**Kick-off: robotic pool cleaner**

We are developing a corded, four-wheeled robotic pool cleaner for a brand that sells only online. Its customers own family pools. They want floor, walls and waterline clean without learning to service a machine. We plan 20,000 a year at a shop price near 690 euros, so the factory cost should stay under 175 euros.

Needs:
- Serve a pool of 10 x 4 m, 1.8 m deep, with the supply standing 3.5 m back from the water.
- Run from the brand's existing poolside supply: 24 V DC, 180 W.
- Travel at 14 m/min or more on the floor, scrub as it goes, and climb vertical walls.
- Draw at least 14 m³/h through the filter.
- Hold at least 2.5 litres of debris. The owner empties it with the robot standing on its wheels. Drawing out a full filter may take 45 N.
- Get over drain covers that stand 10 mm proud, without sticking.
- Weigh no more than 10.5 kg dry. Carrying points must take 200 N, because people lift it out full of water. They also haul it by the cable, so that must take 200 N too.
- Electrics sealed to IP68. Everything else lives in chlorinated water and summer sun.

It travels by parcel carrier. As packed, without its cable coil, the robot must fit a space of 480 x 480 x 350 mm and survive a drop of 0.8 m in its carton. Returns are expensive: an owner must be able to clear the pump or change a wheel with ordinary screwdrivers.

The maker is a plastics moulder with its own assembly hall. Its largest press closes with 700 t, and its toolroom builds moulds with four slides at most.

The designer's answer:

**What holds it to a wall**

The wall decides more than the floor does, so I start there. On a vertical wall only the pump's jet presses the tyres on. If I trim the flooded robot with foam until it weighs about 3 N under water, and allow 1 N of drag, the tyres must hold 4 N by friction.

I plan a pump flow of 18 m³/h, which is 5 kg/s. Out of a plain 79 mm duct it leaves at 1.0 m/s and pushes with 5 N, so the tyres would need a friction of 0.8. I narrow the duct to 60 mm above the propeller. The finger guard leaves about 2,100 mm² open, the jet reaches 2.4 m/s and the push is 5 x 2.4 = 12 N. That needs a friction of 0.33; I ask for 0.4 from the ribbed EPDM tyres and climb at half speed.

The jet must stand in the middle. One large filter basket there would push the pump about 100 mm toward an axle. With axles 104 mm from the centre, the far one would get 12 x 4 / 208 = 0.2 N, and two wheels would do nothing. So the pump stands upright in the centre, with a basket in front and one behind. Both lift out from above, which also settles emptying on the wheels.

Each basket is roughly 264 x 56 x 105 mm inside, about 1.55 litres. The axles pass under them. The basket floor steps up and clears the axle by 1.5 mm.

**One motor, and how it turns**

Two drive motors would steer in the usual way. They would also bring a second gearmotor, a second sealed shaft and a second bridge, and the cost aim speaks against that. I use one 60 rpm gearmotor for all four wheels and let the right-hand wheels do the steering.

Each right wheel is driven forward through a ratchet. In reverse it takes a backstop round with it for 336 degrees, until a lug meets a rib on the tub. So the robot backs straight for 336/360 x 503 = 470 mm. Then the right wheels are held and the left ones swing it round, 72 degrees for each wheel turn, until the gyro reads the new heading. The price is that it only ever turns one way, so the cable needs a floating swivel. That gives back part of the saving.

A 19-tooth pulley drives a 36-tooth one on each axle by a 5 mm pitch belt. That gives 31.7 rpm, and on 160 mm wheels 15.9 m/min. The brush is geared 90 to 17 from the same shaft. It turns at 318 rpm against the wheels, so its bristles pass the floor at nearly four times travel speed.

The bristles are nylon, 0.1 mm thick and 100 to a tuft. At 0.3 mm they would take about 0.2 N m and push the robot back with 0.2 / 0.023 = 9 N, all that the tyres hold on the floor at a friction of 0.6. A bristle's stiffness goes with the fourth power of its thickness, so the thin ones push with about 9 / 81 = 0.11 N. I don't shorten them instead: shorter ones could miss the floor, as the stretched tyres lift the robot.

The torque at the motor's output:
- Brush: the thin bristles take little, but I allow 0.2 N m for leaves that wind round them. 0.2 N m x 90/17 = 1.06 N m.
- Wheels: 15 N on the floor at a friction of 0.6 gives 0.72 N m at the axles, or 0.38 N m at the motor.
- Together 1.4 N m, against 3 N m rated. The bridge limits it to 3.5 N m.

If one belt took the whole 3.5 N m, it would pull 3.5 / 0.0151 = 230 N and put 6.6 N m on one axle. A 4 mm dowel through the 10 mm stainless axle carries that, with 53 N/mm² of shear. The belt's rating has yet to be checked against the 230 N. Axles and brush run in acetal bushes, wetted by the pool, with 0.2 mm of play. An idler in an upright slot sets each belt.

**Power through a long cable**

The worst run is 10.8 m of diagonal, 3.5 m of terrace and 1.8 m of depth: 16.1 m. I take 18 m. With two cores of 1.5 mm² it has 0.42 ohm, and at about 7 A it loses 3 V. Both motors are therefore wound for 21 V. The pump draws 5 A and the drive 1.7 A, so the supply gives 24 x 6.7 = 161 W.

**Keeping water out**

Both motors and the board share one box of glass-filled polypropylene. Its lid presses a 3 mm cord into a 2.3 mm gap, a squeeze of 23%. Only two shafts leave it, each through two lip seals. The pump's seals sit in an anodised aluminium housing pressed on the motor's pilot. It centres them on the shaft and leads the motor's heat to the water; a plastic housing would insulate it.

**Near the floor**

A fixed suction mouth 10 mm above the floor would catch on a drain cover as soon as the robot pitches. I let two nozzles hang 10 mm above the floor on light springs and give way by 12.5 mm. The guard under the brush gears is fixed, and hangs lower, at 7.75 mm. It can't retract, so it has ramps of about 39 degrees. Lifting the robot there takes 15 x 199 / 338 = 8.8 N, and a push of 8.8 x tan 39° = 7.1 N even without friction. The right wheels then hold only (15 - 8.8) x 0.6 = 3.7 N, so it needs a run-up.

The barrels between the wheels could catch too. Carried on almost to below the axles, their lower lips would hang only 7 to 10 mm above the floor near the wheels. So they end 36 mm beyond the axle, where they are at least 16.5 mm up. If the other axle stands on a 10 mm cover, they sink by 10 x 36 / 208 = 1.7 mm, and 16.5 - 1.7 - 10 = 4.8 mm stay free. The price is that more of the tub lies bare below them.

**The shell and its tools**

Most outer pieces are ASA, for the sun; the baskets' clear lids are polycarbonate. The tub measures 406 x 344 mm at its edge, about 1,300 cm². At 40 N/mm² that needs roughly 530 t, inside the 700 t press. Its bearing bosses, idler slots and screw holes use all four slides. The bulging barrels between the wheels would be undercut in that tool, so they are separate mouldings, screwed on from inside. The rim turns inward over the tub, so it is separate too. It comes in four pieces from two tools.

Axles and brush shaft are turned from stainless bar. Motors, belts, brush, seals, gland and connectors are bought.

**Handle and cable pull**

A fixed handle tall enough to clear the baskets stands about 465 mm high, which the packing space rules out. So it swings down 73 degrees to either side and rests on the rim. O-rings at its pivots hold it where it is left. At 200 N each pivot takes 100 N, about 6 mm out from the ear. That is 0.6 N m, which a 4.2 mm screw holds with about 100 N of tension.

The cable is clamped in a gland on the centre cover, 66 mm to the right. Hauling with 200 N loads each right-hand cover screw with 200 x 246 / 360 / 2 = 68 N. Each is driven 14.5 mm into its post. Round the thread that is 68 / (π x 3.5 x 14.5) = 0.4 N/mm², little for ASA. Under the cover a slack loop runs to a sealed plug, so the connector never feels the pull.

**Building and opening it**

The motor unit is closed and tested with air on the bench. Rim, barrels, flaps, floats, nozzles and idlers go on the tub. Then the unit drops in, the belts are hung, and the axles are threaded through their pulleys. Brush, guard and wheels follow, then cover, baskets and handle.

To reach the propeller, the owner lifts out the baskets and folds the handle clear of each pair of cover screws. He then undoes four screws in the cover, unplugs the cable and undoes four more in the duct. A wheel comes off after prising its cap and undoing one M4 screw.

**Check against the brief**

- Pool reach: met, 18 m against 16.1 m.
- Supply: met, 161 W of 180 W in normal running. The controller keeps the motors under 7.5 A, which is 180 W.
- Floor speed: met, 15.9 m/min by the gearing against 14. The 1 N of drag allowed at half speed grows to 4 N at full speed. With the brush's 0.11 N that makes 4.1 N, and the tyres hold 15 x 0.6 = 9 N.
- Scrubbing: to be tested. Bristles this thin give way easily, and how well they still scrub is not proved.
- Wall climbing: to be tested with clean baskets. With the brush's push the tyres must hold 4 + 0.11 = 4.1 N. The bristles also press the robot off the wall, with about 0.4 N at a friction of 0.3, so the tyres hold 0.4 x (12 - 0.4) = 4.6 N. Only 0.5 N is left over. With full baskets the jet weakens and the robot keeps to the floor; for that state the target is missed. A stronger pump could draw on 180 - 161 = 19 W and on what the light brush leaves unused of the drive's 1.7 A, but a fuller mesh would choke that one too, so I ask the buyer: may climbing wait until the owner has emptied the baskets?
- Waterline: missed. The brush sits 184 mm behind the wheels' front, and the 0.5 N left over lets only 50 ml of the robot out of the water. It needs a brush at the front and more push.
- Flow: to be tested. I expect 16 m³/h through the nozzles and 2 more leaking in round the baskets, whose rims have no gasket.
- Debris: met, about 2 x 1.55 = 3.1 litres against 2.5.
- Drawing out a full basket at 45 N: to be tested. I expect the lid's lugs to draw 0.8 mm out of their 1.7 mm hold, which is the weak spot there.
- Drain covers: missed at the gear guard, which sticks if the robot starts against a cover's edge. A smaller brush pinion must let it hang above 10 mm. The nozzles give way, and the barrels' lower lips clear a 10 mm cover by 4.8 mm even when the robot pitches.
- Mass: to be tested. The specification sets 9.48 kg.
- Handle at 200 N: to be tested. The pivots hold by the sum above; the cemented handle shells are still to be proved. Cable at 200 N: to be tested. The cover screws hold; the gland's grip is still to be proved.
- IP68: to be tested.
- Chlorine and sun: to be tested. Chlorine attacks acetal, so bushes, gears and pulleys need a soak and wear test; the clear lids need a UV-stabilised grade.
- Packed size: met, 430 wide, about 431 long and 300 high with the handle down, in a space of 480 x 480 x 350 mm.
- Drop: to be tested. The hub caps sit 0.7 mm below the wheels' faces, so the wheels take a side impact.
- Screwdriver service: met for pump and wheels.
- Cost: not costed. Parts, tools and assembly must be priced against the 175 euros before release. The single drive motor, and tools that serve both ends or both sides, work toward it.

design.py (build123d, millimetres) builds the pieces and their assembly, and ends with product, the parts list, where each made piece names the folder of its shop programs. Its other words: bodies: what moves as one, the first standing still; joins: how the copies of a body hold; joints: a tree, each at 0 in the pose drawn; holds_by: the pair that keeps a setting, or hand, or load; stops: copies that meet at the end of a range; couples: gears, screws, belts and cables; followers: pushed along until they touch; rolls: how it runs on the floor; springs: their two ends; cables: drawn only; order: each copy with the way it comes from, and how far; show: about six seconds of the product at work; comes_out: pulls right out; along: threaded on before the wire is fixed; bends: pressed aside as the other moves; in_place: wound, tied or threaded where it sits; limbs: a latch, tab or flap that bends as part of its piece; yearly: how many are made in a year; spec: the ratings, loads, sizes and flows of such a product; drives: what moves each axis; tools: tool points with their payload. Part 1 of 4:

FILE: design.py
"""Corded four-wheeled pool cleaner with two top-loading filter baskets and a swinging handle."""

import math
from functools import cache

from build123d import *


WALL = 2.5  # covers and small mouldings
TUB_WALL = 3
DRAFT = 1
PIN_DRAFT = 0.6  # bosses, core pins and guides
SEAM_GAP = 0.3
RIM_GAP = 0.05  # the rim closes the suction side
PILOT = {2.9: 2.3, 3.5: 2.8, 4.2: 3.3}  # cored holes for thread-forming screws
CLEAR = {2.9: 3.3, 3.5: 4, 4.2: 4.7, 4: 4.4}  # through holes
BOSS = {2.9: 6, 3.5: 7, 4.2: 8.4}
HEAD = {2.9: (5.5, 2.4), 3.5: (6.6, 2.9), 4.2: (8, 3.5), 4: (8, 3.1)}  # pan heads: diameter, height

# Wheels: z runs outward from the inner face
WIDTH = 430
WHEEL_R = 80
WHEEL_W = 32.5
WHEEL_X = WIDTH / 2 - WHEEL_W
AXLE_Y = 104
FLANGE_R, FLANGE_W = 75.5, 5.5
SEAT_R = 73  # under the tyre
TYRE_W, TYRE_RIBS, TYRE_GROOVE = 22, 60, 1.8
RING_R, RING_BORE_R = 79.3, 67
CAP_R = 62.5
BEAD, STRETCH = 0.5, 1.5  # snap bead of the hub cap, and how far the rubber is stretched onto its seats
SEAT_KEYS, SEAT_KEY_H, RING_BEAD = 12, 0.6, 0.15  # bite into the tyre and the side ring
WEB_Z, HUB_Z, HUB_TOP, HUB_D = 6.7, 4.5, 20.8, 20
WHEEL_RIBS, WHEEL_RIB_T, WHEEL_RIB_TOP = 6, 2, 14.5
FLOOD_D, FLOOD_R = 7, 57  # holes in the web let the air out from under the hub cap

# Steering: each right wheel has a freewheel on its axle and a backstop on the tub
DOG_Z, DOG_TOP, DOG_D, KEY_R = 4.3, 23.5, 15, 27
RATCHET_TEETH, RATCHET_DEPTH, RATCHET_WALL, RATCHET_LASH = 18, 2.3, 2.2, 2.3  # lash: degrees that a tooth has run past the pawl which dropped behind it
PAWL_ANGLE, PAWL_LIFT, PAWL_FOOT, PAWL_ROOM = 40, 6, 4, 3.5
FREEWHEEL = (46, 1.8, 8, DOG_TOP)  # root radius of the ratchet; thickness, width and top of its two pawls
BACKSTOP = (50.5, 1.8, 4, WEB_Z - 0.4)
BACKSTOP_Z = -3.1
STOP_R, STOP_ANGLE, STOP_TOP = (14, 23), 12, 1.5  # the backstop's lug, and the rib on the tub that it meets
LOST_MOTION = 360 - 2 * STOP_ANGLE

# Axles and bushes
AXLE_D, AXLE_FLATS, SHAFT_CHAMFER = 10, 7.5, 0.5
AXLE_HALF = WHEEL_X + DOG_TOP - 0.2
AXLE_FLAT_L = AXLE_HALF - WHEEL_X - DOG_Z
AXLE_TAP, AXLE_DRILL = 13, 16
PIN_D = 3
DOWEL_D, DOWEL_L = 4, 24  # ISO 2338
WASHER = (12, 4.3, 1)  # ISO 7093, M4
BUSH_D, BUSH_L, BUSH_FLANGE = 14, 9.8, 1.5
BUSH_BARB, BUSH_NOSE, BUSH_RUN = 0.35, 1.8, 5  # barb, its lead-in, and the length that bears
BUSH_X = 185  # end of the tub's bearing bosses
BEARING_BOSS_D = 20

# Tub: plans are corners (x, y, radius) of the front right quarter
FLOOR = 25
SEAM, SEAM_DIP = 180, 7
FLARE = 7.5
TUB_PLAN = [(0, -178.5, 1000), (189, -157, 60), (211, 0, 700)]
NOSE_R = 30
NOSE_PLAN = [(66, -176, 0), (76, -148, 0)]
NOSE_BLEND, NOSE_BLEND_Z = [(71.7, -158.6, 0), (75.1, -151.2, 11), (88, -148.7, 0), (88, -140, 0), (62, -140, 0), (62, -156, 0)], 85
LEDGE = 169  # underside of the band
SCOOP_X, SCOOP_Y, SCOOP_ANGLE = 75, -151, 6.5
HULL_X, HULL_TOP, HULL_DRAFT = 180, 175, 0.7
BILGE = [(146, FLOOR, 48), (166, HULL_TOP + 6, 0)]  # (y, z, radius) behind the barrels
FLANK = [(16, 44, 8), (23, 133, 82), (95, 176, 0), (95, 200, 0)]  # (y, z, radius) between the wheel arches
FLANK_CREASE, FLANK_STEP = (60, 158.5, 163.5), 0.7  # (y, z at the middle, z there)
TAB_W, TAB_H = 122, 25
BARREL = [  # (x, y, z, radius, flattening between the creases, share of the horn)
    (72, -97, 78, 61, 0, 0), (95, -99, 78.7, 64, 0.7, 0), (120, -101, 79.4, 67.3, 1.6, 0), (142, -102.4, 79.8, 69.7, 1.3, 0.03),
    (158, -103.1, 80, 71.2, 0.6, 0.22), (170, -103.6, 80, 72.2, 0.1, 0.7), (HULL_X, -AXLE_Y, WHEEL_R, 73, 0, 1),
]
BARREL_CREASES = (-22, 35)  # degrees above the horizontal
HORN = [(50, -153.5, 138), (60, -149, 150), (70, -146.5, 162), (80, -145.5, 174)]  # (degrees, y, z): where the barrel sweeps up to the band
BARREL_LIP_Y = -140  # here the lips are at least 16.5 above the floor, clear of a drain cover
BARREL_SCREWS, BARREL_SCREW_Z = (50, 80), 112  # along the scoop's wall
TUNNEL_R, TUNNEL_X = 26, 175
SKID_Y, SKID_L, SKID_Z = 46, 26, 12
GEAR_CASE_X, GEAR_CASE_WALL, GEAR_SLOT_L = (-151, -126.6), 2, 54  # two bulkheads and a guard shut the brush's gears in
KEEL, GEAR_GUARD_SCREW_Y = [(7, 7.75, 6), (28, FLOOR, 0)], 36  # (y, z, radius)
KEEL_FLOAT = (248, 39, 22.5, 50.5)  # length, width, height, y
INLET_Y, INLET_L, INLET_W, CHIMNEY_TOP = 84.5, 196, 20, 93
TOWER_X, TOWER_D, TOWER_Z = 114, 12, 45  # pockets of the nozzle springs
DRAIN_X, DRAIN_Y, DRAIN_W, DRAIN_L, DRAIN_PEG_Y, DRAIN_PEG_X = 146, 80, 26, 24, 54, 10
PEG_D, PEG_H, FLAP_T = 4, 5, 1.5
RETAINER_D, RETAINER_H, RETAINER_T = 9.7, 1.3, 0.2  # push-on retainer for 4

# Rim
RIM_PLAN = [(0, -178.5, 1000), (188, -157, 60), (209, 0, 700)]
RIM_LOW, RIM_RISE, RIM_REACH = 193, 11.5, 165  # top at the sides, and how it climbs to the ends
RIM_LEAN, RIM_W, RIM_R = 11, 18, 4.5
RIM_LIP_Z, RIM_JOINT_X = 183.5, 131
BADGE_W, BADGE_Z = 64, 183
RIM_PAD, RIM_PAD_H = (193.3, 37, 3.5, 28), 0.7  # beside the handle's legs: x, y, width, length
RIM_BOSS_Z = 183
END_SCREWS = [(90, -154.4), (120, -151.2)]
SIDE_SCREWS = [(140, -148.3), (185, -88)]

# Centre cover
CROWN_Z, CROWN_R = 248, 338
STEP_Z, STEP_R = 231, 440  # the shoulder against which the baskets close
COVER_TOP_Y, COVER_Y, COVER_SKIRT, COVER_END = 46, 60, 26, 192
COVER_SCREW, COVER_BOSS_Z = (180, 31), 185
EAR_X0, EAR_X1, EAR_R, EAR_WALL = 159, 184.5, 16, 4
GUIDE_X0, GUIDE_X1, GUIDE_Z0, GUIDE_Z1, GUIDE_SLOT = 140.2, 146.3, 150, 183, 4.5
PAD_X, PAD_Z, PAD_W, PAD_H, PAD_T, PAD_SEAT = 127, 195, 10, 17, 8, 3.9
COVER_FLOAT_X, COVER_FLOAT_Y, COVER_FLOAT_Z = (-168, -49), 43.5, 149  # over the gear motor, whose weight it trims
LABEL_X, LABEL_SIZE, LABEL_SEAT = (125, 148), ((12, 19), (12, 27)), 0.3  # seats of an oval and an oblong label
CABLE_X, CABLE_D, WELL_D, WELL_Z = 66, 10, 38, 236.5

# Handle: x across, y up from the pivot, z through its depth
PIVOT_Z, HANDLE_LEAN, HANDLE_SWING = 211, 5.5, 72.9
LEG_R = 17
HANDLE_SIDE = [(-LEG_R, 13, 16.9), (116, 49, 80), (226, 18, 120), (266, 12.5, 0)]  # (y, z, radius)
ARCH_OUT = [(195, -30, 0), (195, 22, 200), (189.5, 124, 250), (160, 246, 56)]
ARCH_IN = [(149, 236, 44), (176, 124, 240), (185.5, 22, 200), (185.5, -30, 0)]
ARCH_DRAFT = 1.5
GRIP_X, GRIP_TOP, GRIP_UNDER, SHOULDER_TOP = 108, 253, 222, 247
CHEEK = [(50, GRIP_UNDER, 12), (86, 163, 32), (180, 148.5, 0)]
CHEEK_DEPTH = [(140, 24, 40), (180, 20, 29), (220, 15, 17), (260, 10, 8)]  # (y, at the middle, at the leg)
SWELL, SWELL_AT, SWELL_TURN, SWELL_H = (150, 60), (114, 187), -24, 1.4  # half axes of the spheroid that swells out of each cheek
GROOVE_L, GROOVE_W, GROOVE_Y, GROOVE_FLOOR = 112, 9, 245, 11.5
CAP_CROWN = [(204.5, -30, 0), (204, 22, 200), (201, 124, 250), (167.5, 251.5, 64), (0, 256, 0)]
CAP_FALL, CAP_R_EDGE = 6.5, 3
LEG_SLOT = [(56, 0, 0), (57, 10.5, 8), (123, 20, 11), (125, 0, 0)]  # (y, z, radius)
SLOT_BEVEL_X, SLOT_BEVEL_TILT = 200.5, 2.7  # the bevel round the slot starts at its lower end, and leans in with the cap
VENT_X, VENT_L, VENT_W = 133, 30, 9
SHELL_VENT = [(104, 241, 0), (128, 238.5, 0), (148, 229, 0), (148, 252, 0), (GRIP_X + 0.5, 252, 0), (GRIP_X + 0.5, GRIP_TOP - WALL, 0), (104, GRIP_TOP - WALL, 0)]  # under the cap's vent
LEG_DRAIN, TONGUE_H, TONGUE_GAPS = 4, 2, [(-8, 8), (29, 39), (53, 146)]  # the tongue stops at the holes through the leg
CAP_SCREWS = [(34, 191.8), (137, 183.8)]  # (y, x of the head's seat)
CAP_SCREW_MOUTH = (171, 16)  # x and diameter where the upper one's countersink starts
SHELL_PINS = [(30, 232), (130, 234)]
FLOAT = [(92, 171, 12), (164, 160, 5), (152, 214, 22), (84, 226, 4)]
SLEEVE_D, PLUG_D, PLUG_X = 12, 18, 202
SLEEVE_NECK, SLEEVE_SQUARE, PLUG_GRIP = ARCH_OUT[0][0] + 0.1 - EAR_X1, 8.4, 0.25
FRICTION_RING, RING_GROOVE, SLEEVE_FLOOR = (20, 3), 1.2, 4.5  # O-ring 20 x 3

# Basket: the front one, with z = 0 under its floor
BASKET_SEAT = 79  # the lid then closes the well all round
BASKET_LIFT = (93, 101)
BASKET_X, BASKET_BACK, BASKET_FRONT = 135, -62, -117  # at the floor
BASKET_LEAN = (2.4, 0.55, 10)  # ends, back, front
BASKET_R, BASKET_H = (7, 12), 170
RAMP_Y, RAMP_H = (-70, -96), 7.5  # the floor steps up over the axle
DOME = [(-165, 102, 2), (-128, 126, 14), (-91, 147, 27), (-54, 162, 37)]  # (y, z at the middle, fall at DOME_X)
DOME_X = 181
LID_INSET, LID_SKIRT, LID_T, SHELF_T = 18.4, 14.5, 2, 2.2
WINDOW = [(0, -148.5, 900), (149, -137, 26), (163, -97, 50), (163, -50, 0)]
POST_X, MID_POST_W, BAND_H = 121, 22, 8
RIB_Y, RIB_X, RIB_T, RIB_FOOT = -66, 145, 2.4, 12
HINGE_X, HINGE_Y, HINGE_Z, HINGE_W = 78, -61.4, 142.6, 9.4  # the lid hinges on two hooked lugs
CATCH_Z, CATCH_W, CATCH_H, CATCH_BARB = 137, 9, 10, 0.85  # the cage snaps into a window of the middle post
POST_PAD_W, POST_PAD_Z = 17, 129
THUMB_W, THUMB_Z, THUMB_DEPTH = 16, 101.5, 0.5
DECK_Y0, DECK_Y1, DECK_X, DECK_PEG_Y, DECK_PEGS, DECK_PEG_PITCH = -108, -70.7, 103, -104, 5, 45
DECK_Z = CHIMNEY_TOP - BASKET_SEAT + WALL
LATCH_Y, LATCH_Z, LATCH_W, LATCH_TAIL, LATCH_EYE = -143.7, 102.5, 24, 12, (14.6, 3.6)
HOOK_T, LATCH_BARB, LUG_BARB = 1.6, 0.8, 1.7  # a full basket draws the lugs 0.8 out of their seats
CAGE_OUT, CAGE_STEP, CAGE_IN = 2.7, 3.9, 5.6  # inside the frame's outer face
MULLION_X, BAR_W, MESH_T = 72, 3, 0.3
FRONT_BARS, BACK_BARS, END_BARS = (13, 46, 76), (20, 53, 88), (12, 32, 86)
BLANK_TOP, PANEL_RIB, DIMPLES_AT, STAMPS, STAMPS_AT, STAMP_D = 98, 72, 81, (103, 114), 84, 6  # up the front wall
POCKET_Y, POCKET_Z, POCKET_TILT = -110, 122, 18
POCKET = (176, -127, -82, 16)  # length, front, back, radius
FINGER_WELL, FINGER_DEPTH = (112, -122, -90, 9), 10
BOW_PITCH, BOW_W, BOW_FOOT_H, BOW_BOSS_Z = 144, 17, 7, 15
BOW_OUT = [(85, BOW_FOOT_H, 0), (78, 46, 17)]
BOW_IN = [(63, BOW_FOOT_H - 2, 0), (58, 33, 8)]

# Drive train
BELT_PITCH, BELT_W, BELT_TEETH = 5, 9, 70  # HTD 350-5M
BELT_BACK, BELT_LAND, BELT_TOOTH_R, BELT_TOOTH_H = 1.17, 0.57, 1.49, 2.06
HTD_ROOT, HTD_DEPTH, HTD_FLANK = 2.9, 2.2, 6  # grooves of the pulleys
DRIVE_TEETH, AXLE_TEETH = 19, 36
DRIVE_R, PULLEY_R = (n * BELT_PITCH / (2 * math.pi) for n in (DRIVE_TEETH, AXLE_TEETH))
MODULE, GEAR_TEETH, PINION_TEETH, BACKLASH = 1.25, 90, 17, 0.35
BRUSH_Z = 22.75  # the bristles still press on the floor when the stretched tyres have lifted the robot
DRIVE_Z = BRUSH_Z + MODULE * (GEAR_TEETH + PINION_TEETH) / 2
GEAR_X, GEAR_W, SPLINE_L = -139, 7.5, 4
PULLEY_W, PULLEY_FLANGE, PULLEY_HUB_D, PULLEY_HUB_L = 11, 1.5, 16, 8.5
PULLEY_X = (GEAR_X - GEAR_W - 1, GEAR_X - GEAR_W - 1 - PULLEY_W - PULLEY_FLANGE)  # inner edges of the two belt tracks
PULLEY_PIN, PULLEY_CLIP = 8.5, PULLEY_FLANGE + PULLEY_HUB_L  # outward and inward from those edges
DRIVE_END_X = PULLEY_X[1] - PULLEY_W
IDLER_Y, IDLER_Z, IDLER_TRAVEL = 62, 57.9, 4  # outside the brush gear; 4 each way takes up -1.3 to 2 of a belt's length
IDLER_D, IDLER_L, IDLER_POST_D, IDLER_HEAD_D = 20, 27, 12, 16
IDLER_POST_L = IDLER_L + 0.4
DRIVE_SHAFT, PUMP_SHAFT, SHAFT_IN = (10, 8.5), (8, 7), 20  # (diameter, over the flat)
BRUSH_D, BRUSH_CORE_D = 2 * BRUSH_Z, 20  # 50 across when free, drawn as the floor presses the bristles
BRUSH_X0, BRUSH_L, BRUSH_PIN = -125, 290, 6  # pinned beside the gear case; the nylon core swells toward its free end
BRUSH_TUFTS = (5, 24)  # rows, tufts in a row
BRUSH_PINS = (GEAR_X + PULLEY_HUB_L / 2, BRUSH_X0 + BRUSH_PIN)
CLIP_D, CLIP_T, CLIP_X = 8, 1, BUSH_X + BUSH_FLANGE + 0.5  # DIN 6799, size 8
CLIP_GROOVE = CLIP_T + 0.05
BRUSH_SHAFT_HALF = 191

# Motor unit
BOX_WALL = 3.5
BOX_X, BOX_Y, BOX_R = 122, 41, 10  # inside, at the flange
BOX_Z, BOX_ROOF, BOX_TOWER_X, BOX_TOWER_ROOF = 59.8, 141, 43, 178
BOX_FLANGE_W, BOX_BOSS_H = 15, 13
LID_Z = BOX_Z - 2.3 - BOX_WALL
CORD, CORD_OFFSET, CORD_GROOVE = 3, 3.2, 4  # O-ring: cord, centre line outside the opening, groove width
BOX_SCREWS = [(x, -52) for x in (21, 63, 105)] + [(133, -19)]
MOUNT = (84, 62)
SEAL_D, SEAL_W, SEAL_SLIDE_W = 19, 7, 25.4  # shaft seals 8 x 19 x 7 and 10 x 19 x 7
GEARBOX_X, GEARBOX_SIZE, GEARBOX_L, FOOT_T = -120, 52, 28, 4
FOOT_Y, FOOT_HOLES = 33, (8, 21)
GEARBOX_PILOT, PUMP_PILOT = (16, 3.8), (28, 9)  # (diameter, length)
DRIVE_MOTOR_D, DRIVE_MOTOR_L, HALL_L = 50, 51, 6
DRIVE_SEAL_X = GEAR_X + 1
DRIVE_SHAFT_L = GEARBOX_X - DRIVE_END_X - 0.2
PUMP_Z, PUMP_D, PUMP_L, PUMP_LUG, PUMP_LUG_T = 166, 63, 95, 27, 5
HOUSING_D, HOUSING_H, HOUSING_LIP, HOUSING_BORE, COLLAR_Z = 49.6, 25, 1.5, 9, 186
HOUSING_RING, HOUSING_GROOVE = (46, 2.5), (16.5, 3.3)  # O-ring 46 x 2.5; height and width of its groove
HOUSING_SEAT = SEAL_D - 0.04
PUMP_SEAL_Z = PUMP_Z + HOUSING_H - HOUSING_LIP - 2 * SEAL_W
PROPELLER_Z, PROPELLER_D, PROPELLER_HUB_D, PROPELLER_H = 203, 76, 15, 20
BLADES, BLADE_ANGLE, BLADE_PITCH, BLADE_T, BLADE_Z = 3, 88, 48, 3.2, 4
BLADE_ROWS = [(0, 0.7, 0.55), (0.12, 0.9, 0.75), (0.3, 0.99, 0.95), (0.5, 1, 1), (0.7, 1, 0.95), (0.88, 0.97, 0.75), (1, 0.88, 0.55)]  # shares of angle, radius and thickness
PUMP_SHAFT_L = PROPELLER_Z + PROPELLER_H - PUMP_Z - 0.2
DUCT_Z, DUCT_TOP, DUCT_BORE, DUCT_POST = 200, 247, 79, (38, 31)
JET_D, JET_CONE_Z = 60, 23
GUARD_H, GUARD_RINGS, GUARD_SPOKES = 6, (9.5, 19.5), 6
BOARD_X, BOARD_Z, BOARD_L, BOARD_W, BOARD_T, BOARD_CORNER, BOARD_HOLE = 78, 66, 80, 68, 1.6, 4, (35, 29)
VH, XH = (3.96, 8.5, 16.5), (2.5, 5.8, 9.8)  # JST connectors: pitch, depth, mated height
BOARD_PLUGS = {"supply": (22, 24, 2, VH), "pump": (22, -24, 2, VH), "drive": (-10, 27, 2, XH), "hall": (-24, 27, 3, XH)}  # (x, y, ways, series)
SOCKET_AT, SOCKET_D, SOCKET_THREAD, SOCKET_FLANGE, SOCKET_BARREL = (72, 24), 16, 10, 4, (14, 9)  # M16 x 1.5 and M14 x 1
ELBOW_H, ELBOW_L = 20, 28
GLAND_D, GLAND_THREAD, GLAND_H = 25, 11, 24  # M25 x 1.5
NOZZLE_Z, NOZZLE_H, NOZZLE_LIP, NOZZLE_BEVEL, NOZZLE_POST_D = 10, 32, 5, 1.8, 7.8
NOZZLE_POST_H = TOWER_Z + TUB_WALL - NOZZLE_Z
NOZZLE_TRAVEL = FLOOR - NOZZLE_Z - WALL
SPRING_D, SPRING_WIRE, SPRING_COILS, SPRING_FREE = 10, 0.6, 12, 40  # 1.7 N on a nozzle at rest, 4.6 N pushed home
SPRING_L = TOWER_Z - NOZZLE_Z - WALL
SWIVEL = (190, 192, 16)  # where the cable's swivel lies behind the rear wheel, and its radius
SWIVEL_L, SWIVEL_BODY_L, SWIVEL_SPIGOT, SWIVEL_TAIL = 120, 75, (20, 25), 26  # spigot: diameter, length
CORD_PLUG = (0, SWIVEL[1], 13)  # where the cable's plug lies, and its radius

ON_FLOOR = (Align.CENTER, Align.CENTER, Align.MIN)
SIDES = (1, -1)
ENDS = (Rot(0, 0, 0), Rot(0, 0, 180))  # front and rear, or right and left


# Outlines and drafted solids


def lean(angle, depth):
    return depth * math.tan(math.radians(angle))


def polar(r, angle):
    return r * math.cos(math.radians(angle)), r * math.sin(math.radians(angle))


def both(half):
    """Corners of an outline that is symmetric in its first coordinate."""
    return half + [(-x, y, r) for x, y, r in reversed(half) if x]


def both_y(half):
    """Corners of an outline that is symmetric in its second coordinate, from those on the plus side."""
    return [(x, -y, r) for x, y, r in half] + [corner for corner in reversed(half) if corner[1]]


def four(quarter):
    return both(quarter + [(x, -y, r) for x, y, r in reversed(quarter) if y])


def oblong(length, width, r=0, x=0, y=0):
    return [(x + i * length / 2, y + k * width / 2, r) for i, k in ((1, -1), (1, 1), (-1, 1), (-1, -1))]


def quad(x, y):
    return [(i * x, k * y) for i in SIDES for k in SIDES]


def outline(corners, inset=0, z=0):
    """The anticlockwise polygon with its corners rounded, moved inward by inset."""
    points, bends = [Vector(x, y, z) for x, y, _ in corners], []
    for k, (*_, r) in enumerate(corners):
        a, b = (points[k] - points[k - 1]).normalized(), (points[(k + 1) % len(points)] - points[k]).normalized()
        turn = math.atan2(a.cross(b).Z, a.dot(b))
        inward = Vector(-a.Y - b.Y, a.X + b.X).normalized()
        corner = points[k] + inward * inset / math.cos(turn / 2)
        r = max(r - math.copysign(1, turn) * inset, 0.4) if r else 0
        reach = r * math.tan(abs(turn) / 2)
        bends.append((corner - a * reach, corner + inward * math.copysign(r / math.cos(turn / 2) - r, turn), corner + b * reach))
    edges = []
    for k, (start, middle, end) in enumerate(bends):
        edges.append(Edge.make_line(bends[k - 1][2], start))
        if (end - start).length > 1e-6:
            edges.append(Edge.make_three_point_arc(start, middle, end))
    return Wire(edges)


def ruled(a, b):
    """The solid between two like outlines, with true planes for its flat sides."""
    solid, faces = Solid.make_loft([a, b], ruled=True), []
    if not solid.faces().filter_by(GeomType.BSPLINE):
        return solid
    for face in solid.faces():
        straight = all((edge @ 1 - edge @ 0).length > edge.length - 1e-7 for edge in face.edges())
        faces.append(Face(Wire.make_polygon([edge @ 0 for edge in face.outer_wire().order_edges()])) if straight else face)
    return Solid(Shell(faces)).fix()


def drafted(corners, z0, z1, inset=0, draft=DRAFT, plane=Plane.XY):
    """A prism from z0 to z1 that narrows toward z1 by the draft."""
    ends = outline(corners, inset, z0), outline(corners, inset + lean(draft, abs(z1 - z0)), z1)
    solid = ruled(*ends) if draft else Solid.extrude(Face(ends[0]), (0, 0, z1 - z0))
    return solid.moved(plane.location)


def through(corners, plane, inset=0, reach=300):
    return drafted(corners, -reach, reach, inset, 0, plane)


def peg(d, z0, z1, draft=PIN_DRAFT, x=0, y=0, plane=Plane.XY):
    """A round boss or core pin, d across at z0, that narrows toward z1 by the draft."""
    base, height = Plane((x, y, z0), z_dir=(0, 0, math.copysign(1, z1 - z0))), abs(z1 - z0)
    solid = Solid.make_cone(d / 2, d / 2 - lean(draft, height), height, base) if draft else Solid.make_cylinder(d / 2, height, base)
    return solid.moved(plane.location)


def under_arc(half, middle, end, bottom, z=0):
    """The outline under an arc that is symmetric about the second axis."""
    a, b, c, d = (-half, end, z), (half, end, z), (half, bottom, z), (-half, bottom, z)
    return Wire([Edge.make_three_point_arc(a, (0, middle, z), b), Edge.make_line(b, c), Edge.make_line(c, d), Edge.make_line(d, a)])


def vault(plane, half, middle, end, reach=300):
    return Solid.extrude(Face(under_arc(half, middle, end, -100, -reach)), (0, 0, 2 * reach)).moved(plane.location)


def turned(corners):
    """A solid of revolution about z, from corners (r, z, radius)."""
    return Solid.revolve(Face(outline(corners)).moved(Plane.XZ.location), 360, Axis.Z)


def mirrored(*solids, plane=Plane.YZ):
    return [*solids, *(solid.mirror(plane) for solid in solids)]


def quartered(*solids):
    return mirrored(*mirrored(*solids), plane=Plane.XZ)


def d_bore(d, flat, z0, z1, draft=0):
    """The room for a shaft with a flat toward +x, narrowest at z0."""
    return peg(d, z0, z1, -draft) & drafted(oblong(2 * d, 2 * d, x=flat - d / 2 - d), z0, z1, 0, -draft)


def sector(inner, outer, start, end, z0, z1):
    """A piece of a ring between two angles, which narrows toward z1 by the draft."""
    return drafted([(*polar(r, angle), 0) for r, angle in ((inner, start), (outer, start), (outer, end), (inner, end))], z0, z1)


# Tub, barrels and rim

SCOOP = Pos(SCOOP_X, SCOOP_Y) * Rot(0, 0, SCOOP_ANGLE)  # x runs along the scoop's wall, y into the tub
HULL_PLAN = [(SCOOP_X, SCOOP_Y, 0), (HULL_X, SCOOP_Y + lean(SCOOP_ANGLE, HULL_X - SCOOP_X), 3.5)]
SCOOP_FACE = lean(HULL_DRAFT, HULL_TOP - BARREL_SCREW_Z)
BEARINGS = [(-AXLE_Y, WHEEL_R), (AXLE_Y, WHEEL_R), (0, BRUSH_Z)]
GEAR_CASE = sum(GEAR_CASE_X) / 2, GEAR_CASE_X[1] - GEAR_CASE_X[0]  # middle and length
GEAR_GUARD_SCREWS = [(GEAR_CASE[0], side * GEAR_GUARD_SCREW_Y) for side in SIDES]
IDLER_WALL = lean(HULL_DRAFT, HULL_TOP - IDLER_Z) + TUB_WALL - HULL_X
RIM_END_ZONE = drafted(oblong(2 * RIM_JOINT_X, 200, y=-200), SEAM - 10, SEAM + 40, 0, PIN_DRAFT)
RIM_SIDE_ZONE = drafted(oblong(200, 500, x=RIM_JOINT_X + 100), SEAM - 10, SEAM + 40, 0, PIN_DRAFT)
RIM_SCREWS = [place for x, y in END_SCREWS + SIDE_SCREWS for place in quad(x, y)]


def below_seam(rise=0):
    return vault(Plane.YZ, 2 * RIM_REACH, SEAM - SEAM_DIP + rise, SEAM + 3 * SEAM_DIP + rise)


def tunnel(wall):
    """The brush's tunnel across the floor."""
    section = both([(TUNNEL_R + 2, 0, 0), (TUNNEL_R, BRUSH_Z + TUNNEL_R, TUNNEL_R - 1)])
    return through(section, Plane.YZ, -wall) & drafted(oblong(2 * (TUNNEL_X + wall) + (wall > 0), 100), BRUSH_Z + TUNNEL_R + 5, 0, 0, -DRAFT)


def tab_notch(grow=0):
    notch = both([(TAB_W / 2 - 1.4, SEAM - TAB_H + 2, 2), (TAB_W / 2 + 0.8, SEAM + 10, 0)])
    return mirrored(drafted(notch, 160, 260, -grow, 0, Plane.XZ), plane=Plane.XZ)


@cache
def tub_body(wall):
    """The tub as a solid, wall inside its outer face."""
    with BuildPart() as kept:
        add(through(both([(170, LEDGE, 0), (220, LEDGE + lean(DRAFT, 50), 0), (220, 220, 0)]), Plane.XZ, wall))  # band
        add(drafted(four(NOSE_PLAN), HULL_TOP, 0, wall))  # nose
        add(mirrored(drafted(both(FLANK), 170, 215, wall, 1.5, Plane.YZ)))  # flanks
    with BuildPart() as hull:
        add(drafted(four(HULL_PLAN), HULL_TOP, 0, wall, HULL_DRAFT))
        add(through(both(BILGE), Plane.YZ, wall), mode=Mode.INTERSECT)
    with BuildPart() as body:
        add(drafted(four(TUB_PLAN), SEAM + 12, FLOOR + wall, wall - lean(FLARE, 12), FLARE))
        fillet(body.edges().group_by(Axis.Z)[0], NOSE_R - wall)
        add(kept.part, mode=Mode.INTERSECT)
        add(hull.part)
        add(tunnel(wall), mode=Mode.SUBTRACT)
        chimney = drafted(oblong(INLET_L, INLET_W, 4, y=INLET_Y), CHIMNEY_TOP, 0, -wall, -PIN_DRAFT)
        add(mirrored(chimney, plane=Plane.XZ), mode=Mode.SUBTRACT)
        add(quartered(peg(TOWER_D + 2 * wall, TOWER_Z + wall, 0, -DRAFT, TOWER_X, INLET_Y)), mode=Mode.SUBTRACT)
    return body.part


def tub_pins():
    """Holes that open under the tub: rim screws, the nozzles' posts and the cores of the cover's posts."""
    x, y = COVER_SCREW
    return [
        *[peg(CLEAR[3.5], RIM_BOSS_Z, LEDGE - 4, -PIN_DRAFT, *place) for place in RIM_SCREWS],
        *quartered(peg(NOZZLE_POST_D + 0.5, TOWER_Z - 1, TOWER_Z + TUB_WALL, PIN_DRAFT, TOWER_X, INLET_Y)),
        *quartered(peg(3.2, COVER_BOSS_Z - 21, 105, -PIN_DRAFT, x + 1, y)),
    ]


def bush_bores():
    return [peg(BUSH_D + 2 * lean(PIN_DRAFT, 1), BUSH_X + 1, TUNNEL_X - 1, PIN_DRAFT, y, z, Plane.YZ) for y, z in BEARINGS]


def barrel_screw_holes(reach=155):
    spots = [(SCOOP * Pos(along, SCOOP_FACE + TUB_WALL / 2)).position for along in BARREL_SCREWS]
    return [peg(CLEAR[3.5] + 0.4, -spot.Y - 2.2, reach, 0, spot.X, BARREL_SCREW_Z, Plane.XZ) for spot in spots]


def drain_holes():
    return quartered(drafted(oblong(DRAIN_W, DRAIN_L, 4, DRAIN_X, DRAIN_Y), FLOOR, FLOOR + TUB_WALL + 1, 0, -2))


def gear_slot():
    return drafted(oblong(GEAR_W + 3, GEAR_SLOT_L, x=GEAR_X - GEAR_W / 2), BRUSH_Z + 13, BRUSH_Z + TUNNEL_R + 6, 0, -DRAFT)


def shaft_passage():
    """Where the brush's shaft runs through the case of its gears."""
    return peg(AXLE_D + 0.6, GEAR_CASE_X[0] - 1, GEAR_CASE_X[1] + 1, 0, 0, BRUSH_Z, Plane.YZ)


def idler_slots(reach=HULL_X + 1):
    """Upright slots in the left wall, in which the idlers are set."""
    slots = [oblong(CLEAR[4.2], CLEAR[4.2] + 2 * IDLER_TRAVEL, 2.2, side * IDLER_Y, IDLER_Z) for side in SIDES]
    return [drafted(slot, IDLER_WALL + 0.5, -reach, 0, -DRAFT, Plane.YZ) for slot in slots]


def nose_blends(gap=0, top=LEDGE + 1):
    """The rounded corners between the nose and the scoops."""
    return drafted(NOSE_BLEND, top, NOSE_BLEND_Z - gap, -gap - lean(DRAFT, top - LEDGE - 1), DRAFT)


def flap_peg():
    """A plain peg for a rubber flap and its push-on retainer."""
    r = PEG_D / 2
    return turned([(0, -1, 0), (r, -1, 0), (r, PEG_H - 2, 0), (r - 0.5, PEG_H, 0), (0, PEG_H, 0)])


def make_tub():
    x, y = COVER_SCREW
    with BuildPart() as post:  # carries the centre cover
        add(drafted(oblong(7.6, BOSS[3.5], 3, x + 0.6, y), COVER_BOSS_Z, 105, 0, -PIN_DRAFT))
        add(drafted(both(FLANK), 170, 215, TUB_WALL / 2, 1.5, Plane.YZ), mode=Mode.INTERSECT)
    with BuildPart() as step:  # the flanks stand back under a crease
        add(vault(Plane.YZ, 2 * FLANK_CREASE[0], FLANK_CREASE[1], 4 * FLANK_CREASE[2] - 3 * FLANK_CREASE[1]))
        add(drafted(oblong(40, 180, x=HULL_X + 22), FLOOR, SEAM, 0, 0), mode=Mode.INTERSECT)
        add(drafted(four(TUB_PLAN), SEAM, FLOOR, FLANK_STEP, FLARE), mode=Mode.SUBTRACT)
    with BuildPart() as bulkheads:
        add([drafted(oblong(WALL, 4 * TUNNEL_R, x=GEAR_CASE[0] + side * (GEAR_CASE[1] - WALL) / 2), BRUSH_Z + TUNNEL_R + 2, FLOOR, 0, PIN_DRAFT) for side in SIDES])
        add(tunnel(TUB_WALL / 2), mode=Mode.INTERSECT)
        add(shaft_passage(), mode=Mode.SUBTRACT)
    brush_way = drafted(oblong(BUSH_X - TUNNEL_X + 2, AXLE_D + 0.4, x=(BUSH_X + TUNNEL_X) / 2), BRUSH_Z, 0, 0, -DRAFT)  # the brush's shaft rises into its bosses
    stop = sector(*STOP_R, 180 - STOP_ANGLE / 2, 180 + STOP_ANGLE / 2, BACKSTOP_Z - 1.5, STOP_TOP)
    with BuildPart() as tub:
        add(tub_body(0))
        add(mirrored(step.part), mode=Mode.SUBTRACT)
        add(quartered(nose_blends()))
        add(mirrored(*[peg(BEARING_BOSS_D, TUNNEL_X, BUSH_X, DRAFT, y, z, Plane.YZ) for y, z in BEARINGS]))
        add([tub_body(TUB_WALL), tunnel(0), *quartered(nose_blends(-TUB_WALL - 0.3, SEAM))], mode=Mode.SUBTRACT)
        add(below_seam(), mode=Mode.INTERSECT)
        add(tab_notch(), mode=Mode.SUBTRACT)
        add(quartered(post.part))
        add([peg(BOSS[3.5] + 0.4, RIM_BOSS_Z, LEDGE + 1.5, -PIN_DRAFT, *place) for place in RIM_SCREWS])
        add(quartered(peg(BOSS[4.2], LID_Z, FLOOR + 1, -PIN_DRAFT, *MOUNT)))
        add([*bulkheads.part.solids(), *[peg(BOSS[3.5], FLOOR + 15, FLOOR + 1, -PIN_DRAFT, *place) for place in GEAR_GUARD_SCREWS]])
        add([stop.moved(Pos(WHEEL_X, side * AXLE_Y, WHEEL_R) * Rot(0, 90, 0)) for side in SIDES])
        add(mirrored(drafted(oblong(TUB_WALL, SKID_L, 1, y=SKID_Y), FLOOR + 1, SKID_Z, 0, PIN_DRAFT), plane=Plane.XZ))  # skids
        add(quartered(*[flap_peg().moved(Pos(DRAIN_X + side * DRAIN_PEG_X, DRAIN_PEG_Y, FLOOR) * Rot(180, 0, 0)) for side in SIDES]))
        add(tub_pins() + mirrored(*bush_bores()) + quartered(*barrel_screw_holes()) + [gear_slot()], mode=Mode.SUBTRACT)
        add(quartered(peg(PILOT[3.5], COVER_BOSS_Z, COVER_BOSS_Z - 19, PIN_DRAFT, *COVER_SCREW)), mode=Mode.SUBTRACT)
        add(quartered(peg(PILOT[4.2] + 0.1, LID_Z, FLOOR + TUB_WALL, PIN_DRAFT, *MOUNT)), mode=Mode.SUBTRACT)
        add([peg(PILOT[3.5] + 0.1, FLOOR, FLOOR + 12.5, PIN_DRAFT, *place) for place in GEAR_GUARD_SCREWS], mode=Mode.SUBTRACT)
        add(drain_holes() + idler_slots() + mirrored(brush_way), mode=Mode.SUBTRACT)
    return tub.part


def keel(wall):
    """The trough under the brush's pinion, wall inside its outer face; its ramps slide over what it meets."""
    (y0, z0, _), (y1, z1, _) = KEEL
    section = both([KEEL[0], (2 * y1 - y0, 2 * z1 - z0, 0)])
    return through(section, Plane.YZ, wall) & drafted(oblong(GEAR_CASE[1], 100, x=GEAR_CASE[0]), FLOOR, 0, wall)


def guard_notches():
    return [shaft_passage(), drafted(oblong(GEAR_CASE[1] + 2, AXLE_D + 0.6, x=GEAR_CASE[0]), BRUSH_Z, FLOOR + 1, 0, -DRAFT)]


def make_gear_guard():
    middle, length = GEAR_CASE
    with BuildPart() as guard:
        add([keel(0), drafted(oblong(length, 2 * GEAR_GUARD_SCREW_Y + 12, 4, middle), FLOOR, FLOOR - GEAR_CASE_WALL)])
        add([keel(GEAR_CASE_WALL), *guard_notches()], mode=Mode.SUBTRACT)
        add([peg(CLEAR[3.5], 0, FLOOR, 0, *place) for place in GEAR_GUARD_SCREWS], mode=Mode.SUBTRACT)
    return guard.part


def make_keel_float():
    length, width, height, y = KEEL_FLOAT
    with BuildPart() as block:
        add(drafted(oblong(length, width, 4), 0, height))
        add(mirrored(drafted(oblong(10, 30, 4.5, MOUNT[0], MOUNT[1] - y + 10), 0, height, 0, -DRAFT)), mode=Mode.SUBTRACT)  # round the motor box's bosses
    return block.part


@cache
def barrel_body(wall):
    """A barrel as a solid, wall inside its outer face; a room runs on past the end at the nose."""
    (low, high), sections = BARREL_CREASES, []
    for k, (x, y, z, r, flat, horn) in enumerate(BARREL):
        x -= wall * (k == 0)
        at = lambda angle, inset=0: Vector(x, y, z) + Vector(0, *polar(r - wall - inset, 180 - angle))
        top = [at(angle) * (1 - horn) + Vector(x, y1 + wall, z1) * horn for angle, y1, z1 in HORN]
        back = [top[-1], (x, -60, top[-1].Z), (x, -60, at(-100).Z), at(-100)]
        curves = [Edge.make_three_point_arc(at(-100), at(-60), at(low)), Edge.make_three_point_arc(at(low), at((low + high) / 2, flat), at(high)), Edge.make_spline([at(high), *top], parameters=[high] + [angle for angle, *_ in HORN])]
        sections.append(Wire(curves + Wire.make_polygon(back, close=False).edges()))
    return Solid.make_loft(sections) & drafted(oblong(2 * (HULL_X - 0.1 - wall), 400), 0, LEDGE - SEAM_GAP + wall, 0, 0)


def behind_barrel():
    """What the tub takes up behind a barrel."""
    far = HULL_X + 60
    plan = [(0, SCOOP_Y - lean(SCOOP_ANGLE, SCOOP_X), 0), (far, SCOOP_Y + lean(SCOOP_ANGLE, far - SCOOP_X), 0), (far, 0, 0), (0, 0, 0)]
    with BuildPart() as room:
        add(drafted(plan, HULL_TOP, 0, -SEAM_GAP, HULL_DRAFT))
        add(through(both(BILGE), Plane.YZ, -SEAM_GAP), mode=Mode.INTERSECT)
        add(drafted(oblong(600, 200, y=BARREL_LIP_Y + 100), -60, 50, 0, 0))
    return room.part


def make_right_barrel():
    seat = SCOOP * Pos(0, SCOOP_FACE, BARREL_SCREW_Z) * Plane.XZ.location
    with BuildPart() as bosses:
        add([peg(BOSS[3.5], 0, 40, -PIN_DRAFT, along).moved(seat) for along in BARREL_SCREWS])
        add(barrel_body(WALL / 2), mode=Mode.INTERSECT)
    with BuildPart() as barrel:
        add(barrel_body(0))
        add([barrel_body(WALL), behind_barrel()], mode=Mode.SUBTRACT)
        add([drafted(four(NOSE_PLAN), HULL_TOP, 0, -SEAM_GAP), nose_blends(SEAM_GAP)], mode=Mode.SUBTRACT)
        add(bosses.part)
        add([peg(PILOT[3.5], -1, depth, PIN_DRAFT, along).moved(seat) for along, depth in zip(BARREL_SCREWS, (12, 20))], mode=Mode.SUBTRACT)
    return barrel.part


def make_left_barrel():
    with BuildPart() as barrel:
        add(make_right_barrel())
        mirror(about=Plane.YZ, mode=Mode.REPLACE)
    return barrel.part


@cache
def rim_body(wall):
    """The whole ring of the rim as a solid, wall inside its outer face."""
    with BuildPart() as body:
        add(drafted(four(RIM_PLAN), SEAM - 12, SEAM + 40, wall - lean(RIM_LEAN, 12), RIM_LEAN))
        add(vault(Plane.YZ, 2 * RIM_REACH, RIM_LOW - wall, RIM_LOW + 4 * RIM_RISE - wall), mode=Mode.INTERSECT)
        fillet(body.faces().sort_by(Axis.Z)[-1].edges(), RIM_R - wall)
        add(drafted(four(TUB_PLAN), SEAM + 40, SEAM - 20, RIM_W - wall - lean(DRAFT, 20)), mode=Mode.SUBTRACT)
    return body.part


def below_rim():
    with BuildPart() as room:
        add(below_seam(RIM_GAP))
        add(drafted(four(TUB_PLAN), 0, RIM_LIP_Z, RIM_W - 5, 0))
    return room.part


def rim_piece(zone, screws):
    with BuildPart() as bosses:
        add([peg(BOSS[3.5], RIM_BOSS_Z, SEAM + 30, -PIN_DRAFT, *place) for place in screws])
        add(vault(Plane.YZ, 2 * RIM_REACH, RIM_LOW - 1, RIM_LOW + 4 * RIM_RISE - 1), mode=Mode.INTERSECT)
    with BuildPart() as piece:
        add(rim_body(0))
        add([rim_body(WALL), below_rim()], mode=Mode.SUBTRACT)
        add(zone, mode=Mode.INTERSECT)
        add(bosses.part)
        add([peg(PILOT[3.5], RIM_BOSS_Z, RIM_LOW + RIM_RISE * (y / RIM_REACH) ** 2 - WALL, PIN_DRAFT, x, y) for x, y in screws], mode=Mode.SUBTRACT)
    return piece.part


def rim_tab(top=SEAM + 1.8):
    with BuildPart() as tab:
        add(drafted(four(RIM_PLAN), top, SEAM - TAB_H, 0.45, PIN_DRAFT))
        add(drafted(four(RIM_PLAN), top, SEAM - TAB_H, WALL + 0.2, -PIN_DRAFT), mode=Mode.SUBTRACT)
        add(drafted(both([(TAB_W / 2 - 2, SEAM - TAB_H + 0.1, 3), (TAB_W / 2, top + 1, 0)]), 100, 200, 0, 0, Plane.XZ), mode=Mode.INTERSECT)
    return tab.part


def make_rim_end():
    with BuildPart() as badge:  # shallow seat for the name plate
        add(drafted(both([(BADGE_W / 2, BADGE_Z, 2), (BADGE_W / 2 + 0.5, SEAM + 30, 0)]), 160, 200, 0, 0, Plane.XZ))
        add(drafted(four(RIM_PLAN), SEAM, SEAM + 40, 0.5, RIM_LEAN), mode=Mode.SUBTRACT)
    with BuildPart() as end:
        add(rim_piece(RIM_END_ZONE, [(i * x, y) for x, y in END_SCREWS for i in SIDES]))
        add(rim_tab())
        add(badge.part, mode=Mode.SUBTRACT)
    return end.part


def make_rim_side():
    x, y, width, length = RIM_PAD
    with BuildPart() as pads:
        add(mirrored(drafted(oblong(width, length, 1.2), RIM_LOW - 1, RIM_LOW + 4, 0, 5).moved(Pos(x, y) * Rot(0, 0, 3)), plane=Plane.XZ))
        add(vault(Plane.YZ, 2 * RIM_REACH, RIM_LOW + RIM_PAD_H, RIM_LOW + 4 * RIM_RISE + RIM_PAD_H), mode=Mode.INTERSECT)
    with BuildPart() as side:
        add(rim_piece(RIM_SIDE_ZONE, [(x, i * y) for x, y in SIDE_SCREWS for i in SIDES]))
        add(pads.part)
    return side.part


# Centre cover and outlet


def crown(drop, z=CROWN_Z, r=CROWN_R):
    return vault(Plane.XZ, 230, z - drop, z - drop - r + math.sqrt(r**2 - 230**2))


def below_cover():
    with BuildPart() as room:
        add(crown(COVER_SKIRT))
        add(mirrored(through([(116, GUIDE_Z0, 0), (150, GUIDE_Z0, 0), (152, 230, 0), (110, 230, 0)], Plane.XZ)), mode=Mode.SUBTRACT)
    return room.part


@cache
def cover_body(wall):
    """The centre cover as a solid that runs on past its ends, wall inside its outer face."""
    with BuildPart() as ridge:
        add(drafted(oblong(2 * (COVER_END + wall), 2 * COVER_TOP_Y), CROWN_Z + 1, 150, wall, -2))
        add(crown(wall), mode=Mode.INTERSECT)
        fillet(ridge.faces().sort_by(Axis.Z)[-1].edges().filter_by(GeomType.LINE, reverse=True), 4 - wall)
    with BuildPart() as ear:
        add(drafted(both([(EAR_R + 5, 180, 0), (EAR_R - 0.5, PIVOT_Z + EAR_R, EAR_R - 1)]), EAR_X0 + wall, EAR_X1, wall, 0, Plane.YZ))
        add(drafted(oblong(60, 80, x=EAR_X0 + 30), 175, 240, wall, 4), mode=Mode.INTERSECT)
        fillet([edge for edge in ear.faces().sort_by(Axis.X)[0].edges() if edge.center().Z > 190], 10 - wall)
        if wall:
            add(drafted(oblong(20, 80, x=EAR_X1 - EAR_WALL * wall / WALL + 10), 230, 170, 0, PIN_DRAFT), mode=Mode.SUBTRACT)
    with BuildPart() as body:
        add(drafted(oblong(440, 2 * COVER_Y), GUIDE_Z0 - 10, CROWN_Z, wall - lean(PIN_DRAFT, 10), PIN_DRAFT))
        add(crown(wall, STEP_Z, STEP_R), mode=Mode.INTERSECT)
        pad_seat = drafted(oblong(PAD_W, 2 * PAD_SEAT, x=PAD_X, y=COVER_Y), GUIDE_Z0 - 10, CROWN_Z, lean(PIN_DRAFT, 10) - wall, -PIN_DRAFT)
        add(quartered(pad_seat), mode=Mode.SUBTRACT)
        add(ridge.part)
        add(mirrored(ear.part))
        add(peg(WELL_D + 2 * wall, WELL_Z - wall, CROWN_Z, -2, CABLE_X), mode=Mode.SUBTRACT)
    return body.part


def cover_plan():
    return drafted(four(TUB_PLAN), GUIDE_Z0 - 10, 260, RIM_W + 0.1, PIN_DRAFT)


def basket_guide():
    """A fork on the cover's skirt in which a basket's rib runs."""
    near, far, back, root = RIB_Y + GUIDE_SLOT / 2, RIB_Y - GUIDE_SLOT / 2, GUIDE_X1 + WALL, 1.5 - COVER_Y
    jaw = [(back, far - WALL), (back, root), (GUIDE_X1, root), (GUIDE_X1, far), (GUIDE_X0, far), (GUIDE_X0, far - WALL)]
    rail = [(GUIDE_X0, near), (GUIDE_X0 + WALL, near), (GUIDE_X0 + WALL, root), (GUIDE_X0, root)]
    return [drafted([(x, y, 0) for x, y in corners], GUIDE_Z0, GUIDE_Z1, 0, PIN_DRAFT) for corners in (jaw, rail)]


def ear_cores():
    """What a side core leaves in the right ear: screw hole, spigot seat, O-ring groove and a pocket."""
    bore, cord = FRICTION_RING
    groove = peg(bore + 2 * cord + 0.9, EAR_X1 + 1, EAR_X1 - RING_GROOVE, 0, 0, PIVOT_Z, Plane.YZ) - peg(bore - 0.1, EAR_X1 + 1, EAR_X1 - 2, 0, 0, PIVOT_Z, Plane.YZ)
    return [
        peg(PILOT[4.2] + 0.1, EAR_X1 + 1, EAR_X1 - 15, PIN_DRAFT, 0, PIVOT_Z, Plane.YZ),
        drafted(oblong(SLEEVE_SQUARE, SLEEVE_SQUARE, 1.5, y=PIVOT_Z), EAR_X1 + 1, EAR_X1 - 1.8, -0.12, DRAFT, Plane.YZ),
        drafted(oblong(3.6, 7, 1.2, y=PIVOT_Z + 9.5), EAR_X1 + 1, EAR_X1 - 13, 0, PIN_DRAFT, Plane.YZ),
        *groove.solids(),
    ]


def cover_screw_seats():
    return quartered(peg(HEAD[3.5][0] + 0.6, COVER_BOSS_Z + WALL + 2, 215, -DRAFT, *COVER_SCREW))


def make_centre_cover():
    with BuildPart() as boss:  # takes the pivot's screw
        add(drafted(both([(BOSS[4.2] / 2 - 0.2, PIVOT_Z - BOSS[4.2] / 2, 3.8), (BOSS[4.2] / 2 + 0.2, PIVOT_Z + EAR_R, 0)]), EAR_X1 - 19, EAR_X1 - 2, 0, 0, Plane.YZ))
        add(drafted(oblong(40, 40, x=EAR_X1 - 18 + 20), PIVOT_Z + EAR_R + 1, 190), mode=Mode.INTERSECT)
        add(cover_body(WALL / 2), mode=Mode.INTERSECT)
    with BuildPart() as feet:
        add(quartered(peg(HEAD[3.5][0] + 4.4, COVER_BOSS_Z, 200, -DRAFT, *COVER_SCREW)))
        add(crown(WALL / 2), mode=Mode.INTERSECT)
    with BuildPart() as seats:
        with BuildSketch(Plane.XY.offset(GUIDE_Z1)):
            with Locations((LABEL_X[0], 0)):
                Ellipse(*LABEL_SIZE[0])
            with Locations((LABEL_X[1], 0)):
                RectangleRounded(*LABEL_SIZE[1], 4)
        extrude(amount=CROWN_Z - GUIDE_Z1)
        add(crown(LABEL_SEAT), mode=Mode.SUBTRACT)
    with BuildPart() as cover:
        add(cover_body(0))
        add([cover_body(WALL), below_cover(), seats.part], mode=Mode.SUBTRACT)
        add(feet.part)
        add(cover_plan().fuse(drafted(oblong(2 * EAR_X1 + 2, 2 * EAR_R + 8), 195, 240, 0, 0)), mode=Mode.INTERSECT)
        add(mirrored(boss.part) + quartered(*basket_guide()))
        add(mirrored(*ear_cores()) + cover_screw_seats(), mode=Mode.SUBTRACT)
        with Locations(*[(*place, COVER_BOSS_Z) for place in quad(*COVER_SCREW)]):
            Cylinder(CLEAR[3.5] / 2, 10, align=ON_FLOOR, mode=Mode.SUBTRACT)
        with Locations((0, 0, CROWN_Z)):
            Cylinder(JET_D / 2 + WALL + 0.3, 20, mode=Mode.SUBTRACT)  # round the duct, where the cover's air leaves
        with Locations((CABLE_X, 0, WELL_Z)):
            Cylinder(GLAND_D / 2 + 0.1, 8, mode=Mode.SUBTRACT)
    return cover.part


def make_cover_float():
    outer, inner = COVER_FLOAT_X
    with BuildPart() as block:
        add(drafted(oblong(inner - outer, 2 * COVER_FLOAT_Y, 6, (inner + outer) / 2), COVER_FLOAT_Z, CROWN_Z, 0, DRAFT))
        add(crown(WALL + 0.1), mode=Mode.INTERSECT)
    return block.part


def duct_line(out):
    """Corners up the duct, out from its bore, which narrows to the jet above the propeller."""
    height, mouth = DUCT_TOP - DUCT_Z, JET_D / 2
    return [(DUCT_BORE / 2 + out, JET_CONE_Z + out / 4, 10 + out), (mouth + 0.1 + out, height - GUARD_H + out / 4, 6 - out), (mouth + out, height, 0)]

def make_outlet_duct():
    bore, height, top = DUCT_BORE / 2, DUCT_TOP - DUCT_Z, JET_D / 2
    with BuildPart() as duct:
        add(turned([(bore + 3.5, 0, 0), (bore + 6, 0, 0), (bore + 6, WALL, 0), (bore + 2.9, WALL + 3, 0), *duct_line(WALL), *reversed(duct_line(0)), (bore + 0.25, 3.5, 4)]))
        with BuildSketch():
            for x, y in quad(*DUCT_POST):
                SlotCenterPoint((x * 0.95, y * 0.95), (x, y), 9)
            Circle(bore + 4, mode=Mode.SUBTRACT)
            with Locations(*quad(*DUCT_POST)):
                Circle(CLEAR[3.5] / 2, mode=Mode.SUBTRACT)
        extrude(amount=WALL)
        for r in GUARD_RINGS:
            add(turned([(r - 0.7, height - GUARD_H, 0), (r + 0.7, height - GUARD_H, 0), (r + 0.9, height, 0), (r - 0.9, height, 0)]))
        add(peg(2 * GUARD_RINGS[0], height - 2, height, 0))
        with PolarLocations(0, GUARD_SPOKES):
            add(drafted(oblong(top - 8.5, 1.8, x=(top + 10.5) / 2), height, height - GUARD_H, 0, 1.5))
    return duct.part


# Handle

ACROSS = Plane(origin=(0, 0, 0), x_dir=(0, 1, 0), z_dir=(1, 0, 0))  # the handle seen from its right side


def handle_side(inset):
    return through(both_y(HANDLE_SIDE), ACROSS, inset)


def cheek_face(drop):
    """All that lies behind the scooped face of the float chambers."""
    sections = []
    for y, middle, leg in CHEEK_DEPTH:
        curve = Edge.make_spline([Vector(x, y, middle - drop + (leg - middle) * (abs(x) / 172) ** 4) for x in range(-200, 201, 40)])
        a, b = curve @ 0, curve @ 1
        sections.append(Wire([curve, *Wire.make_polygon([b, (b.X, y, -20), (a.X, y, -20), a], close=False).edges()]))
    return Solid.make_loft(sections)


def arch_top():
    return [(GRIP_X, SHOULDER_TOP, 0), (GRIP_X, GRIP_TOP, 0)]


@cache
def handle_body(wall):
    """Half of the handle as a solid, wall inside its outer face; a room runs on past the joint face."""
    start = -wall
    outer, inner = ARCH_OUT + arch_top(), ARCH_IN
    band = outer + [(-x, y, r) for x, y, r in reversed(outer)] + [(-x, y, r) for x, y, r in reversed(inner)] + inner
    cheeks = both(CHEEK + [(156, 244, 48)])
    with BuildPart() as chambers:
        add(drafted(cheeks, start, 60, wall, 4))
        add(cheek_face(wall * 1.05), mode=Mode.INTERSECT)
        lower = [edge for edge in chambers.edges() if edge.position_at(0).Z > 5 and edge.position_at(1).Z > 5 and edge.center().Y < GRIP_UNDER + 4 and abs(edge.center().X) < 150]
        fillet(lower, 6 - wall)
    with BuildPart() as body:
        add(drafted(band, start, 60, wall, ARCH_DRAFT))
        add(chambers.part)
        add(handle_side(wall), mode=Mode.INTERSECT)
        add(drafted(oblong(GROOVE_L, GROOVE_W, GROOVE_W / 2 - 0.3, y=GROOVE_Y), GROOVE_FLOOR - wall, 30, -wall * 0.7, -3), mode=Mode.SUBTRACT)
    return body.part


def leg_openings():
    """Holes through the right leg: slot, pivot, the cap's screws, and the vent and drain by which the handle floods and empties."""
    (mouth, across), (upper, _) = CAP_SCREW_MOUTH, CAP_SCREWS[1]
    return [
        drafted(both_y(LEG_SLOT), 160, 210, -0.6 + lean(4, 44), -4, ACROSS),
        peg(SLEEVE_D + 0.3, 160, 210, 0, 0, 0, ACROSS),
        *[peg(CLEAR[2.9], seat - 1, seat + 8, 0, y, 0, ACROSS) for y, seat in CAP_SCREWS],
        *[peg(HEAD[2.9][0] + 1.5, seat - 20, seat, 0, y, 0, ACROSS) for y, seat in CAP_SCREWS],
        peg(across, mouth, mouth + 5, 45, upper, 0, ACROSS),
        drafted(SHELL_VENT, -TONGUE_H - 1, VENT_W / 2),
        drafted(oblong(LEG_DRAIN, 4 * WALL, 0, (ARCH_OUT[0][0] + ARCH_IN[-1][0]) / 2, -LEG_R), -TONGUE_H - 1, LEG_DRAIN / 2),
    ]


def joint_layer(wall, z, depth):
    """A slice of the handle's room, cut at z and laid on the joint face."""
    (face,) = (handle_body(wall) & Face.make_rect(600, 600, Plane.XY.offset(z))).faces()
    return Solid.extrude(face.moved(Pos(0, 0, -z)), (0, 0, depth))


def cheek_swell():
    """The gentle swelling on the right cheek."""
    (top, normal), _ = cheek_face(0).find_intersection_points(Axis((*SWELL_AT, 60), (0, 0, -1)))
    plane = Plane(top, x_dir=Vector(*polar(1, SWELL_TURN + 90), 0).cross(normal), z_dir=normal)
    length, girth = SWELL
    with BuildPart() as swell:
        with BuildSketch():
            Ellipse(length, girth)
            split(bisect_by=Plane.XZ)
        revolve(axis=Axis.X)
        split(bisect_by=Plane.XY.offset(girth - SWELL_H - WALL / 2))
    return swell.part.moved(plane.location * Pos(0, 0, SWELL_H - girth))


def make_handle_shell():
    with BuildPart() as posts:  # locate the two shells on each other
        add([peg(4.6, 0, 40, -PIN_DRAFT, side * x, y) for x, y in SHELL_PINS for side in SIDES])
        add(handle_body(WALL / 2), mode=Mode.INTERSECT)
    right = drafted(oblong(300, 600, x=150.1), -10, 10, 0, 0)
    with BuildPart() as tongue:  # lies in the other shell's rebate
        add(joint_layer(WALL / 2, 0, -TONGUE_H))
        add(joint_layer(WALL, 0, -TONGUE_H), mode=Mode.SUBTRACT)
        add(right, mode=Mode.INTERSECT)
        add([drafted(oblong(600, high - low, y=(low + high) / 2), 0, -TONGUE_H, 0, -DRAFT) for low, high in TONGUE_GAPS], mode=Mode.SUBTRACT)
    with BuildPart() as shell:
        add([handle_body(0), *mirrored(cheek_swell())])
        add(handle_body(WALL), mode=Mode.SUBTRACT)
        add(joint_layer(WALL / 2, 0.1 - WALL / 2, TONGUE_H + 0.2) & right.mirror(Plane.YZ), mode=Mode.SUBTRACT)
        add([posts.part, tongue.part])
        add([peg(2, 0, -3, 0, x, y) for x, y in SHELL_PINS])
        add([peg(2.1, 0, 10, PIN_DRAFT, -x, y) for x, y in SHELL_PINS] + mirrored(*leg_openings()), mode=Mode.SUBTRACT)
    return shell.part


def arch_envelope(gap, corners=ARCH_OUT):
    """The white arch's outside through its whole depth, on which the cap's lips sit."""
    corners = both([(corners[0][0], -90, 0), *corners[1:], (GRIP_X - 100, SHOULDER_TOP + (SHOULDER_TOP - corners[-1][1]) * 100 / (corners[-1][0] - GRIP_X), 0)])
    return mirrored(drafted(corners, 0, 120, -gap, ARCH_DRAFT), plane=Plane.XY)


@cache
def cap_body(wall):
    depth = HANDLE_SIDE[1][1] + 6
    fall = CAP_FALL * (depth / HANDLE_SIDE[1][1]) ** 2
    corners = CAP_CROWN + [(0, -30, 0)]
    with BuildPart() as body:
        add(Solid.make_loft([outline(corners, wall + inset, z) for inset, z in ((fall, -depth), (0, 0), (fall, depth))]))
        add(drafted(both_y(HANDLE_SIDE), 90, 215, wall - lean(PIN_DRAFT, 100), PIN_DRAFT, ACROSS), mode=Mode.INTERSECT)
        if not wall:
            crown_edges = [edge for edge in body.edges() if edge.geom_type == GeomType.BSPLINE and edge.center().X > 95 and abs(edge.center().Z) > 3 and edge.length > 3]
            fillet(crown_edges, CAP_R_EDGE)
    return body.part


def cap_vent():
    return drafted(oblong(VENT_L, VENT_W, 3, VENT_X), -230, -290, 0, -DRAFT, Plane.XZ)


def slot_collar(wall):
    return drafted(both_y(LEG_SLOT), 160, 210, wall + lean(4, 44), -4, ACROSS)


def slot_bevel():
    foot = LEG_SLOT[0][0]
    plane = Plane(Pos(SLOT_BEVEL_X, foot) * Rot(0, 0, SLOT_BEVEL_TILT) * Pos(0, -foot) * ACROSS.location)
    return drafted(both_y(LEG_SLOT), -0.5, 4, 3, -45, plane)
